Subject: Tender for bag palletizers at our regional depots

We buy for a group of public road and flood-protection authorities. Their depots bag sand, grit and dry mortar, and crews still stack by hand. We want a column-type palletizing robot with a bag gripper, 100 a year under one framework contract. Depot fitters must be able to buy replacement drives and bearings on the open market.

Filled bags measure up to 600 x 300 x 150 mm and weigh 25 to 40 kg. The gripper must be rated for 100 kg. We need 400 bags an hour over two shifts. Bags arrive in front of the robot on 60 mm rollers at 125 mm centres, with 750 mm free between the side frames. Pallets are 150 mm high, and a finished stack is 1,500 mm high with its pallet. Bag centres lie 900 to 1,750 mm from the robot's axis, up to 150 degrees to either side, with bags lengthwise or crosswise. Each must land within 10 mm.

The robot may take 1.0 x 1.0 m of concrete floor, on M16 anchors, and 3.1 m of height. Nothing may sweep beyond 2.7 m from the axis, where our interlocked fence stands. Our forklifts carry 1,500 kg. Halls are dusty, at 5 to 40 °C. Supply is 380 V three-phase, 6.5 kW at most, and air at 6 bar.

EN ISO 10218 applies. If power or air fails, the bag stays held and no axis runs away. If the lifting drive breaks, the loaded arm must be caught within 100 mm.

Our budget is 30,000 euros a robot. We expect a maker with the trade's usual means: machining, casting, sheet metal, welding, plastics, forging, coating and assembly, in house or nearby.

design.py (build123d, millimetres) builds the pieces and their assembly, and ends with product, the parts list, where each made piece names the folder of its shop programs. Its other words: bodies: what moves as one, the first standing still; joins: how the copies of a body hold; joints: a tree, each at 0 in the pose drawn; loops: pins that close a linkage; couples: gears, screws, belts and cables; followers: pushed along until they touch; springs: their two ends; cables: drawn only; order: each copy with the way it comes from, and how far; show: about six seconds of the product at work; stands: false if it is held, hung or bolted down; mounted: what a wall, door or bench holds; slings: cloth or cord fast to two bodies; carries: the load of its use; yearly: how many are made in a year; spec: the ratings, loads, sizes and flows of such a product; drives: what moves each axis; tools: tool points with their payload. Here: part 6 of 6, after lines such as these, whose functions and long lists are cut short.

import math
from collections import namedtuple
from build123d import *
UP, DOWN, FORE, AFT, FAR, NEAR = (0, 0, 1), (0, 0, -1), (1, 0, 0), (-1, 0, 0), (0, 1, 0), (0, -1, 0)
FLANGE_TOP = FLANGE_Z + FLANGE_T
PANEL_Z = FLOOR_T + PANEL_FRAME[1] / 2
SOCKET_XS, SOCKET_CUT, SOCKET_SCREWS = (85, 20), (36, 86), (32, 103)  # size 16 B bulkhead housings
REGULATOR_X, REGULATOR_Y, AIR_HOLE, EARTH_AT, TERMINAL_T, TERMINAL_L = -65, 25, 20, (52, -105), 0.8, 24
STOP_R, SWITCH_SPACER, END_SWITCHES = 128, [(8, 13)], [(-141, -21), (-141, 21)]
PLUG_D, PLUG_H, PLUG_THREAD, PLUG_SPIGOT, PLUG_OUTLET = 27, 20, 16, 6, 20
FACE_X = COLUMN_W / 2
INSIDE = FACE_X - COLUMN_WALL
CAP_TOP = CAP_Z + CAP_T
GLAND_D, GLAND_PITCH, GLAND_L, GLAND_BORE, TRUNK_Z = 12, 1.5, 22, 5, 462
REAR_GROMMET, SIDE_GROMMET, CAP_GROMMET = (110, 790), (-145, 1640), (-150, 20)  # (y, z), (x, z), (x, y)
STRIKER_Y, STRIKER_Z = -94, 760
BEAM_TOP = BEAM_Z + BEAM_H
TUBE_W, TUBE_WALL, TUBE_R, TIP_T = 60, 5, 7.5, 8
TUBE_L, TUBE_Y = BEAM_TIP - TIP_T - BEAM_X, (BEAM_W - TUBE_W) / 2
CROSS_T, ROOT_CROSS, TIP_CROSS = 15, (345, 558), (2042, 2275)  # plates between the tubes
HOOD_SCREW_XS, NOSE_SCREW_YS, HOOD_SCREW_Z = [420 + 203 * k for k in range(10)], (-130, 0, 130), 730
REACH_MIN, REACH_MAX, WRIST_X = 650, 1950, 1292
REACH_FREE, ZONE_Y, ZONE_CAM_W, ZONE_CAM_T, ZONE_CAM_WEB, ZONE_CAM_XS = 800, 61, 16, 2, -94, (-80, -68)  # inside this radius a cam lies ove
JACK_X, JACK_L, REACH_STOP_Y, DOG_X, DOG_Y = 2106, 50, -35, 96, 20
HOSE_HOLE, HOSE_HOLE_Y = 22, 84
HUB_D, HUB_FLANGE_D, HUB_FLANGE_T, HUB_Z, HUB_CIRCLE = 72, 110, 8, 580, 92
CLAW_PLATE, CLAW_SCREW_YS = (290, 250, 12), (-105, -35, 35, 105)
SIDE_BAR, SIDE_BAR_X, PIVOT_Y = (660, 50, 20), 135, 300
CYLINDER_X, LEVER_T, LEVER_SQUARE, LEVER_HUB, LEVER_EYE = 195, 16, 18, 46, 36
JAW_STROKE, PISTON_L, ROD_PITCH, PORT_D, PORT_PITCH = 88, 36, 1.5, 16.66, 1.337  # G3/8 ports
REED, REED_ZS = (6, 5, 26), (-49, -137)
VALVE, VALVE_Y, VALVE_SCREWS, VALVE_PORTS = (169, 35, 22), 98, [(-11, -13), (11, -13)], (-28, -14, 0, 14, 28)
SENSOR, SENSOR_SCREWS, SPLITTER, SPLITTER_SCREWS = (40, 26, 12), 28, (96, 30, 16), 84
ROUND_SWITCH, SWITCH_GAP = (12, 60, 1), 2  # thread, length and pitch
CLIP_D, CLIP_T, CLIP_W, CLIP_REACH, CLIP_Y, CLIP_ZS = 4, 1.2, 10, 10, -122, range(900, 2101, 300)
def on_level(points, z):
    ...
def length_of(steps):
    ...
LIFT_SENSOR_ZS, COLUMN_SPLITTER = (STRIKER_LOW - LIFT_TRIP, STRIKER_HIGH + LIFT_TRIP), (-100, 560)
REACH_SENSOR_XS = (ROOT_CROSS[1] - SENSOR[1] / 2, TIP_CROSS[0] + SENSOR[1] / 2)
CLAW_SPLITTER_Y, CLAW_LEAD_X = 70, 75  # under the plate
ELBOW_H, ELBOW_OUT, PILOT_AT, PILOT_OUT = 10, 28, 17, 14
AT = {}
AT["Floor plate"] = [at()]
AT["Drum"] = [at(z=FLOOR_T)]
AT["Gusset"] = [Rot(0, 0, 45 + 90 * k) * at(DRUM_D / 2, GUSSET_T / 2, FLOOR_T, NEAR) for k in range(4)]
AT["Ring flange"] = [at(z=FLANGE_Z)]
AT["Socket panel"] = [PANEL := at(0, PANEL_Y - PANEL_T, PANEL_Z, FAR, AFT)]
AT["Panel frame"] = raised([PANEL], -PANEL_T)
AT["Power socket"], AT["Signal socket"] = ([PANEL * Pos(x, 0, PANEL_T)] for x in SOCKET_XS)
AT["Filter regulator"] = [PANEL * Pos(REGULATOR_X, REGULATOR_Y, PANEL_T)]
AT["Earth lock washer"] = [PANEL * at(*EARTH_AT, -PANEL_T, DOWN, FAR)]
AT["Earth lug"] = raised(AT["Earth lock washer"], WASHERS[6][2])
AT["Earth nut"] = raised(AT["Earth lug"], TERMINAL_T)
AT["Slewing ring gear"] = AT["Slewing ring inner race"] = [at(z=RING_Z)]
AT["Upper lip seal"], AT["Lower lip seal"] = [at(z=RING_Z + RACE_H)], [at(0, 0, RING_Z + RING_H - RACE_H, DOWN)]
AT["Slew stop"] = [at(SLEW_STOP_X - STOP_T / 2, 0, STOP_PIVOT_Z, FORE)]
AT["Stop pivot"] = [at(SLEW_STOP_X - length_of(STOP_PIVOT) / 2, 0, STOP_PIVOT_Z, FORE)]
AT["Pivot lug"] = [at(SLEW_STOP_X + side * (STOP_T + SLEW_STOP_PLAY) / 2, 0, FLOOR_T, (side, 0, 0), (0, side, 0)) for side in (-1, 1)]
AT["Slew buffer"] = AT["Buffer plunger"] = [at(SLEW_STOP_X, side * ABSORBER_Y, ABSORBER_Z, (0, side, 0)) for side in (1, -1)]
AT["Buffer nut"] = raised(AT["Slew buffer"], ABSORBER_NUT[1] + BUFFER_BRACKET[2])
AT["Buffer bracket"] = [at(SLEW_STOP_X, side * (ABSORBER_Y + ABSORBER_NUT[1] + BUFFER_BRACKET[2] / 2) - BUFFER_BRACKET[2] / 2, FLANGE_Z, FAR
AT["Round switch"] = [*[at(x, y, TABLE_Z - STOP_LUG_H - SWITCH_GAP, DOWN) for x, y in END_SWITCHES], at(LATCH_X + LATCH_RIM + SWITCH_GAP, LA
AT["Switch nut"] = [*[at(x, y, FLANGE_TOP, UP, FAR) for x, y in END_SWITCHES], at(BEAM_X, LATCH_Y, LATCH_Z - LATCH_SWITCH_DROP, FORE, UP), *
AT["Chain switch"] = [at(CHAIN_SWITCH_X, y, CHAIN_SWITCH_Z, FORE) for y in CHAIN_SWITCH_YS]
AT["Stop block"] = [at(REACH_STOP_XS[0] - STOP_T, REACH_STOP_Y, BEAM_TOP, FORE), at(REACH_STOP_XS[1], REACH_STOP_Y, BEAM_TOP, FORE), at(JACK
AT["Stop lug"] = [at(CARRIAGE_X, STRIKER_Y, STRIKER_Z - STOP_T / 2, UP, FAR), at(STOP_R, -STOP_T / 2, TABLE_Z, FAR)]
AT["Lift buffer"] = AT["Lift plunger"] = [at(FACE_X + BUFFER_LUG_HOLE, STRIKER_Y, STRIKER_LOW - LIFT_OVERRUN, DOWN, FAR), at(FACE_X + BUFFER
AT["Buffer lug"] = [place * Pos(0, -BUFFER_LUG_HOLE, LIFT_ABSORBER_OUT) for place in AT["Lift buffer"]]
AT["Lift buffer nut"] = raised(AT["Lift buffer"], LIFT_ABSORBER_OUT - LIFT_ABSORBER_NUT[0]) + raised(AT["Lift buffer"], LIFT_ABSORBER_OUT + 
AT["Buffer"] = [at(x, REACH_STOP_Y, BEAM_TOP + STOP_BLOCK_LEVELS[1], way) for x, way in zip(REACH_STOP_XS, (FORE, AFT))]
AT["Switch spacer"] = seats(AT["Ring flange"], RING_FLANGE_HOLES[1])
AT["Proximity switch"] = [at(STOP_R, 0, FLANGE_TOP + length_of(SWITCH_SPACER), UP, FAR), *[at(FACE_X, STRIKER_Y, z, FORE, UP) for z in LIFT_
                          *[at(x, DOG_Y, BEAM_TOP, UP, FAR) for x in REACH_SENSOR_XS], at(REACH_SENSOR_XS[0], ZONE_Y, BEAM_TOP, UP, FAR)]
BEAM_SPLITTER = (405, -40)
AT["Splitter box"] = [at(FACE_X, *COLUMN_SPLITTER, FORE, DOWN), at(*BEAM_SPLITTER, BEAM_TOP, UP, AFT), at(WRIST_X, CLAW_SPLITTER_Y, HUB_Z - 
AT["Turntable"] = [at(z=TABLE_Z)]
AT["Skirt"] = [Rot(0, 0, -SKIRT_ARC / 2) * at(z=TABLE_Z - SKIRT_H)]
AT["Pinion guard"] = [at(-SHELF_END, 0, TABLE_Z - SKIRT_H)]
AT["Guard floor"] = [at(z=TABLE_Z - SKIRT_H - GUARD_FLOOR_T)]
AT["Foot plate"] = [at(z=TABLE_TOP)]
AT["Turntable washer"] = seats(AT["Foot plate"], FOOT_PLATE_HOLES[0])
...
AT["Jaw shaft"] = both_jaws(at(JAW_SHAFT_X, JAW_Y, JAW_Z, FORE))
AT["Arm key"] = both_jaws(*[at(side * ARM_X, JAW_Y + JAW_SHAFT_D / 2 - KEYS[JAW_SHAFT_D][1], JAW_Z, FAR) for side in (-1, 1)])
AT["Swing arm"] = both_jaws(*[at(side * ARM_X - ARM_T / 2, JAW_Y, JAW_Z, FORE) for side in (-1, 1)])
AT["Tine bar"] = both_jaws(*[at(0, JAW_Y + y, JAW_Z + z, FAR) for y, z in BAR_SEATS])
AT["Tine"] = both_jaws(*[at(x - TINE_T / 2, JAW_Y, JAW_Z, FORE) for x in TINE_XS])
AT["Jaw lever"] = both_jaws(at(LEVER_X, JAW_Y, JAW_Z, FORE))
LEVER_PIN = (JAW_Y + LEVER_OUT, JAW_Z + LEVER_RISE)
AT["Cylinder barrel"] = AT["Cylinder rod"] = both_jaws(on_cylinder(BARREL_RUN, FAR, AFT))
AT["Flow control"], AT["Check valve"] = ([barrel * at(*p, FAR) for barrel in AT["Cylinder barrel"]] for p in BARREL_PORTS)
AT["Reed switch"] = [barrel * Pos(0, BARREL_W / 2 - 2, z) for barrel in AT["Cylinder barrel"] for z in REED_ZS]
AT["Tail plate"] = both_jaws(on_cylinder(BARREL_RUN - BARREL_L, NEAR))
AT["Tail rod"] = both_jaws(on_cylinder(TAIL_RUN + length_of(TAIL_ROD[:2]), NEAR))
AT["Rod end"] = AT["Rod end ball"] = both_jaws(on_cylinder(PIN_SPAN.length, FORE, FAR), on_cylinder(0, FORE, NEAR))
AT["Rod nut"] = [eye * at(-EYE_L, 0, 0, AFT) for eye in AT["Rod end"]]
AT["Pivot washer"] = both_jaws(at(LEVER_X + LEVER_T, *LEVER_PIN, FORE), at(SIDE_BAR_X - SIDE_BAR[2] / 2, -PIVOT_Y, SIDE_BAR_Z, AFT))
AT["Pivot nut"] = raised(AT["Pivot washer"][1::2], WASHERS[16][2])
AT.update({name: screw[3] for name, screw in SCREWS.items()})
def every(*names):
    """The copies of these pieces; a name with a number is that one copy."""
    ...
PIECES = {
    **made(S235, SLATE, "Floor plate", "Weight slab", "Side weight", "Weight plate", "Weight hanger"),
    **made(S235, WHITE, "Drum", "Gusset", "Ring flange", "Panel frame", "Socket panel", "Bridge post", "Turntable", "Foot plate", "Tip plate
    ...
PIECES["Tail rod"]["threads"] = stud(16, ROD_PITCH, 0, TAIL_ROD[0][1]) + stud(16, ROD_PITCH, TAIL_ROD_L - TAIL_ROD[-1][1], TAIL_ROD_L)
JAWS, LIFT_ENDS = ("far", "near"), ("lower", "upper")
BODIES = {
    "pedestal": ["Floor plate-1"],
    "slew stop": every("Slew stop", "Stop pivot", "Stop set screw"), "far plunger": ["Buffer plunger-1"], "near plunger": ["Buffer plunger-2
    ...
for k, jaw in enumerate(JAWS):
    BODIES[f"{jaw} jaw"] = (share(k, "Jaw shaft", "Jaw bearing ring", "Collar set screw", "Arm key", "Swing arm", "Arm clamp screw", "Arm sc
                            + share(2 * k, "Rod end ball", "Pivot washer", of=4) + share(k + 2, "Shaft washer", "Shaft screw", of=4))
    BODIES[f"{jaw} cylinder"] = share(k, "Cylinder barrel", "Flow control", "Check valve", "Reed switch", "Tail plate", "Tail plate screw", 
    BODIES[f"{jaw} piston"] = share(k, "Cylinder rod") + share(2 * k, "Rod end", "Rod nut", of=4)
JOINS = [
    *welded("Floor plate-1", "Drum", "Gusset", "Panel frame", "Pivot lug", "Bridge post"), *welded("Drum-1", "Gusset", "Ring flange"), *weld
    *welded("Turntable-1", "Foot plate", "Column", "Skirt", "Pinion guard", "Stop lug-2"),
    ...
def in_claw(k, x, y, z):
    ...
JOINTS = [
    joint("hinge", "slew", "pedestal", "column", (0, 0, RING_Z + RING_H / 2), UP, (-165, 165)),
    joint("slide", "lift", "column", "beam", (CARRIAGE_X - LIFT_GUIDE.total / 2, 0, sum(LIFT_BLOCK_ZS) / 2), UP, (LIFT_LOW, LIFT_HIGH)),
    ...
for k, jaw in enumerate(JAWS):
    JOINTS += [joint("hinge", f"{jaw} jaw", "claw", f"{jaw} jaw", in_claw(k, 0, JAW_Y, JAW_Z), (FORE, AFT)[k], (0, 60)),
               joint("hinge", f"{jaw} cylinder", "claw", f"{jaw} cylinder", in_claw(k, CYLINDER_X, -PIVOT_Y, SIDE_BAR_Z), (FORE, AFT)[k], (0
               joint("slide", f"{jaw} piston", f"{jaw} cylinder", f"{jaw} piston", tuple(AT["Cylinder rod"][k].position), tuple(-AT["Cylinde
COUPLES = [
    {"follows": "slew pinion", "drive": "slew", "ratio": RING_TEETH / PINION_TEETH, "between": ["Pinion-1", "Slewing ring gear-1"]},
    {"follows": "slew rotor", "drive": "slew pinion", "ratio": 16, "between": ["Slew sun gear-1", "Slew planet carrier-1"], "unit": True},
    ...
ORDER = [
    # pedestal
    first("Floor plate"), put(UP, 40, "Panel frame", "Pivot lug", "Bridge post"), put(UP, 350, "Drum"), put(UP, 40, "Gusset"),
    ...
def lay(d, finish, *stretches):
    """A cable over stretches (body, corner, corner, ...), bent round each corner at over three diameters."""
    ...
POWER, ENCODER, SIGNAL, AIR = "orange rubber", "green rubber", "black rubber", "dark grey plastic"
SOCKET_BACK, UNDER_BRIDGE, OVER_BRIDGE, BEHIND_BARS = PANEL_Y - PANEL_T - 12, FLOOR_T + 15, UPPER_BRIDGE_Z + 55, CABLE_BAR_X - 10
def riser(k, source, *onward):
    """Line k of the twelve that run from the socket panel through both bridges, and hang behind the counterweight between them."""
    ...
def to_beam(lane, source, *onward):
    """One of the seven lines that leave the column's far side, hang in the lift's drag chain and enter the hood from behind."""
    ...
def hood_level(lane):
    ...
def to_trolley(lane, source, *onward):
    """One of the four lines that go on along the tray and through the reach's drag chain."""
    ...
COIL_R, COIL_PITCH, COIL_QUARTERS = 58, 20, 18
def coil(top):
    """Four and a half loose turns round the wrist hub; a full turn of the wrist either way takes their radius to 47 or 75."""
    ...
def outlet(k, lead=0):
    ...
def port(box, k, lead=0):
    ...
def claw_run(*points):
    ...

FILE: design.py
def cylinder_hose(fitting, k, valve_port, turn_y, x):
    end, lead = (tuple((AT[fitting][k] * Pos(ELBOW_OUT + out, 0, ELBOW_H)).position) for out in (0, 8))
    alongside = [(x, *end[1:])] * (abs(end[1] - turn_y) > 10)
    return lay(8, AIR, claw_run((valve_port, VALVE_FACE, HOSE_Z), (valve_port, turn_y, HOSE_Z), (x, turn_y, HOSE_Z), *alongside, (math.copysign(145, x), *end[1:])), (f"{JAWS[k]} cylinder", lead, end))


def pilot_tube(k):
    return lay(4, AIR, (f"{JAWS[k]} cylinder", *[tuple((AT[fitting][k] * Pos(PILOT_AT, side * PILOT_OUT, ELBOW_H)).position) for fitting, side in (("Flow control", 1), ("Check valve", -1))]))


def switch_tail(k, lead=0, piece="Round switch"):
    return tuple((AT[piece][k] * Pos(0, 0, ROUND_SWITCH[1] + lead)).position)


def reed_lead(k):
    x, y, z = AT["Reed switch"][k].position
    side, way = (1, -1)[k // 2], (0, 1, 5, 4)[k]
    hole = (WRIST_X + side * CLAW_LEAD_X, CLAW_SPLITTER_Y - 6 + 4 * (k % 2))
    return lay(3, SIGNAL, (f"{JAWS[k // 2]} cylinder", (x, y, z + REED[1] / 2), (x, y, LEAD_Z), (x - side * 15, y, LEAD_Z)),
               ("claw", (WRIST_X + side * SIDE_BAR_X, y, LEAD_Z), (hole[0], y, LEAD_Z), (*hole, LEAD_Z), (*hole, port(2, 0)[2]), (hole[0], *port(2, way, 14)[1:]), port(2, way, 14), port(2, way)))


HOOD_GAP_X, TURN_X, VALVE_FACE, HOSE_Z, LEAD_Z = 330, WRIST_X - 140, VALVE_Y + VALVE[1] / 2 + 8, HUB_Z + VALVE[2] / 2, HUB_Z + VALVE[2] + 6
FACE_LEAD, TUBE_LEAD = (FACE_X + CLIP_T + CLIP_D / 2, CLIP_Y - CLIP_REACH), (TUBE_Y - TUBE_W / 2 - CLIP_T - CLIP_D / 2, HOOD_SCREW_Z + CLIP_REACH)
HOME_LEAD_Z = FLANGE_TOP + length_of(SWITCH_SPACER) + SENSOR[2] / 2
FACE_LEAD_X, CROSS_LEAD_Z, CLAW_BOX_Z = FACE_X + SPLITTER[2] / 2, BEAM_TOP + SPLITTER[2] / 2, port(2, 0)[2]
# The stop circuit in the separate cabinet has two channels and stops in category 1: a stop button, the fence door, an end switch, a chain's switch or the latch's has every drive
# brake to rest, and after 0.6 s their torque is taken off and all four spring brakes drop. In a power cut the brakes alone stop the loaded arm from full speed:
# the slew (1,940 N m) in 31 degrees, the reach (900 N) in 105 mm, the lift (6,500 N) in 90 mm. The check valves keep the jaws shut without air.
# Supply rails, all from that cabinet:
#   380 V three-phase and neutral, behind a 16 A breaker, to four servo drives (220 V for reach and wrist), which guard their motors against overload;
#   24 V DC, fused at 4 A to the brakes and at 1 A to valve and switches; 5 V, 0.2 A, from each drive to its encoder; air at 6 bar, and under 5.6 the pressure switch stops the robot.
# Power socket:  slew and lift drives, 6 A (15 A peak), 4 x 1.5 mm2 each, with their brake outputs, 0.9 A, 2 x 0.75 mm2;
#                reach drive, 3 A (9 A peak), and wrist drive, 2 A (6 A peak), 4 x 0.75 mm2 each, with their brake outputs, 0.4 A, 2 x 0.34 mm2;
#                protective earth to the earth screw, and by each motor's cable to its link.
# Signal socket: four screened encoder lines to their drives; the slew's home switch and two end switches, and the pressure switch; three trunks from the controller's inputs and outputs to the
#                splitter boxes on the column (two lift switches), the beam (two reach switches, zone switch, latch switch, two chain switches) and the claw (four reed switches, two valve coils of 0.13 A).
CABLES = [  # robot cable for 180 degrees of twist a metre
    # slew motor: power and brake, encoder
    *[lay(d, finish, *riser(8 + k, source, (BEHIND_BARS, y, OVER_BRIDGE), (BEHIND_BARS, y, REAR_GROMMET[1]), (-260, y, REAR_GROMMET[1]), outlet(k, y - PLUG_OUTLET), outlet(k)))
      for k, (d, finish, source, y) in enumerate([(12, POWER, "power", REAR_GROMMET[0] - 7), (7, ENCODER, "signal", REAR_GROMMET[0] + 7)])],
    # lift motor: power and brake, encoder
    *[lay(d, finish, *riser(10 + k, source, (BEHIND_BARS, y, 1600), (BEHIND_BARS, y, 2290), (CAP_GROMMET[0], y, 2370), (CAP_GROMMET[0], y, CAP_TOP + 60), outlet(2 + k, 70), outlet(2 + k)))
      for k, (d, finish, source, y) in enumerate([(12, SIGNAL, "power", CAP_GROMMET[1] + 7), (7, SIGNAL, "signal", CAP_GROMMET[1] - 7)])],
    # reach motor: power and brake, encoder
    *[lay(d, finish, *to_beam(5 + k, source, (HOOD_GAP_X, outlet(4 + k)[1], hood_level(5 + k)), (*outlet(4 + k, 30 + 10 * k)[:2], hood_level(5 + k)), outlet(4 + k, 30 + 10 * k), outlet(4 + k)))
      for k, (d, finish, source) in enumerate([(8, POWER, "power"), (7, ENCODER, "signal")])],
    # wrist motor: power and brake, encoder
    *[lay(d, finish, *to_trolley(k, source, (TURN_X, *outlet(6 + k)[1:]), outlet(6 + k))) for k, (d, finish, source) in enumerate([(8, POWER, "power"), (7, ENCODER, "signal")])],
    # air and signals to the claw
    lay(8, AIR, *to_trolley(2, "air", (TURN_X, HOSE_HOLE_Y, 960), (WRIST_X + 4, HOSE_HOLE_Y, 960), (WRIST_X + 4, HOSE_HOLE_Y, 756)), ("trolley", ((WRIST_X + 46, 54, 720), (0.7, -0.7, -0.2))), *coil(712),
        claw_run((-COIL_R, 0, 622), (-COIL_R, 185, 610), (0, 185, HOSE_Z), (0, VALVE_FACE, HOSE_Z))),
    lay(6, SIGNAL, *to_trolley(3, "signal", (TURN_X, HOSE_HOLE_Y, 948), (WRIST_X - 5, HOSE_HOLE_Y, 948), (WRIST_X - 5, HOSE_HOLE_Y, 748)), ("trolley", ((WRIST_X + 38, 52, 710), (0.7, -0.7, -0.2))), *coil(702),
        claw_run((-COIL_R, 0, 612), (-CLAW_LEAD_X - 5, CLAW_SPLITTER_Y, 612), (-CLAW_LEAD_X - 5, CLAW_SPLITTER_Y, CLAW_BOX_Z - 4), (-SPLITTER[0] / 2, CLAW_SPLITTER_Y, CLAW_BOX_Z - 4))),
    cylinder_hose("Flow control", 0, VALVE_PORTS[3], 162, 112), cylinder_hose("Check valve", 0, VALVE_PORTS[4], 150.5, 100), pilot_tube(0),
    cylinder_hose("Flow control", 1, VALVE_PORTS[1], 162, -112), cylinder_hose("Check valve", 1, VALVE_PORTS[0], 150.5, -100), pilot_tube(1),
    *[reed_lead(k) for k in range(4)],
    *[lay(3, SIGNAL, ("claw", (x, VALVE_Y - 13, HOSE_Z), (x, CLAW_SPLITTER_Y + 4, HOSE_Z), (x, CLAW_SPLITTER_Y + 4, CLAW_BOX_Z - 6), (x, *port(2, k, 22)[1:]), port(2, k, 22), port(2, k)))
      for k, x in ((2, WRIST_X + CLAW_LEAD_X - 3), (3, WRIST_X - CLAW_LEAD_X + 3))],
    # beam splitter, latch switch, chain switches, zone switch and reach switches
    lay(5, SIGNAL, *to_beam(4, "signal", (HOOD_GAP_X, BEAM_SPLITTER[1], hood_level(4)), (HOOD_GAP_X, BEAM_SPLITTER[1], CROSS_LEAD_Z), (BEAM_SPLITTER[0] - SPLITTER[0] / 2, BEAM_SPLITTER[1], CROSS_LEAD_Z))),
    lay(4, SIGNAL, ("beam", switch_tail(2), switch_tail(2, 27), *[(switch_tail(2, 27)[0], port(1, 3, 60)[1], z) for z in (switch_tail(2)[2], CROSS_LEAD_Z)], port(1, 3, 60), port(1, 3))),
    *[lay(4, SIGNAL, ("beam", switch_tail(k, 0, "Chain switch"), switch_tail(k, 27, "Chain switch"), (switch_tail(k, 27, "Chain switch")[0], *port(1, way, lead)[1:]), port(1, way, lead), port(1, way)))
      for k, way, lead in ((0, 5, 13), (1, 4, 51))],
    *[lay(4, SIGNAL, ("beam", (REACH_SENSOR_XS[0] - SENSOR[1] / 2, y, CROSS_LEAD_Z), (port(1, k)[0], y, CROSS_LEAD_Z), port(1, k))) for k, y in ((1, ZONE_Y), (0, DOG_Y + 8))],
    lay(4, SIGNAL, ("beam", (REACH_SENSOR_XS[1], DOG_Y + SENSOR[0] / 2, CROSS_LEAD_Z), (REACH_SENSOR_XS[1], TUBE_LEAD[0], CROSS_LEAD_Z), (TIP_CROSS[0] - 20, TUBE_LEAD[0], CROSS_LEAD_Z), (TIP_CROSS[0] - 80, *TUBE_LEAD),
                    (ROOT_CROSS[1] + 80, *TUBE_LEAD), (ROOT_CROSS[1] + 20, TUBE_LEAD[0], CROSS_LEAD_Z), (ROOT_CROSS[1] - 30, 103, CROSS_LEAD_Z), (port(1, 2)[0], 103, CROSS_LEAD_Z), port(1, 2))),

    # column splitter and lift switches
    lay(5, SIGNAL, *riser(0, "signal", (BEHIND_BARS, -150, OVER_BRIDGE), *on_level([(BEHIND_BARS, -150), (-120, 5 - INSIDE), (150, 5 - INSIDE), (150, COLUMN_SPLITTER[0]), (FACE_LEAD_X + 10, COLUMN_SPLITTER[0])], TRUNK_Z),
                           (FACE_LEAD_X, COLUMN_SPLITTER[0], COLUMN_SPLITTER[1] - SPLITTER[0] / 2))),
    lay(4, SIGNAL, ("column", (FACE_LEAD_X, STRIKER_Y - SENSOR[1] / 2, LIFT_SENSOR_ZS[0]), (FACE_LEAD_X, FACE_LEAD[1], LIFT_SENSOR_ZS[0]), port(0, 0, 13), port(0, 0))),
    lay(4, SIGNAL, ("column", (FACE_LEAD[0], STRIKER_Y - SENSOR[1] / 2, LIFT_SENSOR_ZS[1]), (*FACE_LEAD, LIFT_SENSOR_ZS[1]), (*FACE_LEAD, COLUMN_SPLITTER[1] + 10), port(0, 5, 13), port(0, 5))),
    # slew end switches and home switch, pressure switch, protective earth
    *[lay(4, SIGNAL, ("pedestal", switch_tail(k), switch_tail(k, 90), (END_SWITCHES[k][0], 100, PANEL_Z + 50), *[(-10 - SOCKET_XS[1], y, PANEL_Z + 30 + 6 * k) for y in (180, SOCKET_BACK)])) for k in (0, 1)],
    lay(4, SIGNAL, ("pedestal", (STOP_R - SENSOR[1] / 2, 0, HOME_LEAD_Z), (102, 0, HOME_LEAD_Z), (102, 0, 260), (10 - SOCKET_XS[1], 180, PANEL_Z + 30), (10 - SOCKET_XS[1], SOCKET_BACK, PANEL_Z + 30))),
    lay(3, SIGNAL, ("pedestal", *[(x, y, PANEL_Z + REGULATOR_Y - 5) for x, y in ((-REGULATOR_X, SOCKET_BACK), (-REGULATOR_X, 195), (10 - SOCKET_XS[1], 195), (10 - SOCKET_XS[1], SOCKET_BACK))])),
    lay(4, "green plastic", ("pedestal", (-SOCKET_XS[0], SOCKET_BACK, PANEL_Z - 38), (-SOCKET_XS[0], 185, PANEL_Z - 38), (-EARTH_AT[0], 185, PANEL_Z - 38),
                             *[tuple((AT["Earth lug"][0] * Pos(TERMINAL_L + lead, 0, 3)).position) for lead in (40, 0)])),
]

OPEN, SHUT = ({f"{jaw} piston": stroke for jaw in JAWS} for stroke in (JAW_STROKE, 0))
product = {
    "name": "Column palletizing robot with bag gripper",
    "yearly": 100,
    "pieces": PIECES,
    "bodies": BODIES,
    "joins": JOINS,
    "joints": JOINTS,
    "loops": [{"between": [f"{jaw} piston", f"{jaw} jaw"], "at": in_claw(k, CYLINDER_X, *LEVER_PIN), "axis": FORE} for k, jaw in enumerate(JAWS)],
    "couples": COUPLES,
    "followers": [{"joint": f"{end} plunger", "between": [f"Buffer plunger-{k + 1}", "Slew stop-1"], "toward": -1} for k, end in enumerate(("far", "near"))]
    + [{"joint": f"{end} plunger", "between": [f"Lift plunger-{k + 1}", "Stop lug-1"], "toward": -1} for k, end in enumerate(LIFT_ENDS)],
    # The fabric bellows and both drag chains are fast to two bodies and fold between them, but never come taut
    "slings": [["Bellows-1", "column", "beam"], ["Lift cable chain-1", "column", "beam"], ["Reach cable chain-1", "beam", "trolley"]],
    "springs": [{"copy": "Latch spring-1", "from": ["beam", SPRING_ENDS[0]], "to": ["fall latch", SPRING_ENDS[1]]}],
    "drives": [  # the peaks are the current limits set in the servo drives
        {"joint": "slew", "by": ["Slew servo-1", "Slew rotor-1"], "rated": 1300, "peak": 2600, "speed": 90, "brake": True},  # 15 N m x 97 x 0.9; work takes ramps of 1 s, and only an emergency stop the peak
        {"joint": "lift", "by": ["Lift servo-1", "Lift rotor-1"], "rated": 2900, "peak": 7200, "speed": 800, "brake": True},  # 11.5 N m x 25 x 0.78 at 77 mm
        {"joint": "reach", "by": ["Reach servo-1", "Reach rotor-1"], "rated": 600, "peak": 1500, "speed": 1100, "brake": True},  # 2.4 N m x 10 x 0.9 at 35.7 mm
        {"joint": "wrist", "by": ["Wrist servo-1", "Wrist rotor-1"], "rated": 70, "peak": 210, "speed": 225, "brake": True},  # 1.27 N m x 80 x 0.7
        *[{"joint": f"{jaw} piston", "by": [f"Cylinder barrel-{k + 1}", f"Cylinder rod-{k + 1}"], "rated": 1400, "peak": 1680, "speed": 250} for k, jaw in enumerate(JAWS)],  # opening, at 5 and 6 bar
    ],
    "tools": [{"on": "Claw plate-1", "at": (WRIST_X, 0, HUB_Z - CLAW_PLATE[2]), "payload_kg": 100}],
    "carries": [{"on": every("Tine"), "newtons": 1000}],
    "cables": CABLES,
    "order": ORDER,
    "show": [
        {"move": {"lift": 300, **OPEN}, "seconds": 0.6},
        {"move": {"lift": 0}, "seconds": 0.6},
        {"move": SHUT, "seconds": 0.4},
        {"move": {"lift": 1100, "slew": -80, "reach": 600, "wrist": 90}, "seconds": 2},
        {"move": OPEN, "seconds": 0.4},
        {"move": {"lift": 1400}, "seconds": 0.6},
        {"move": {"lift": 700, "slew": 30, "reach": -480, "wrist": -90}, "seconds": 1.8},
        {"move": {"lift": 0, "slew": 0, "reach": 0, "wrist": 0, **SHUT}, "seconds": 1.3},
    ],
    "stands": False,
    "mounted": ["Floor plate-1"],  # by eight M16 anchors, inside an interlocked fence that guards its moving parts
    "spec": {"grams": 1200000, "volts": 380, "watts": 6500,
             "flows": [{"of": "air", "bar": 6, "in": tuple((elbow * Pos(ELBOW_OUT - 2, 0, ELBOW_H)).position), "out": tuple((elbow * Pos(0, 0, -16)).position), "bore": 5} for elbow in AT["Flow control"] + AT["Check valve"]]},
}
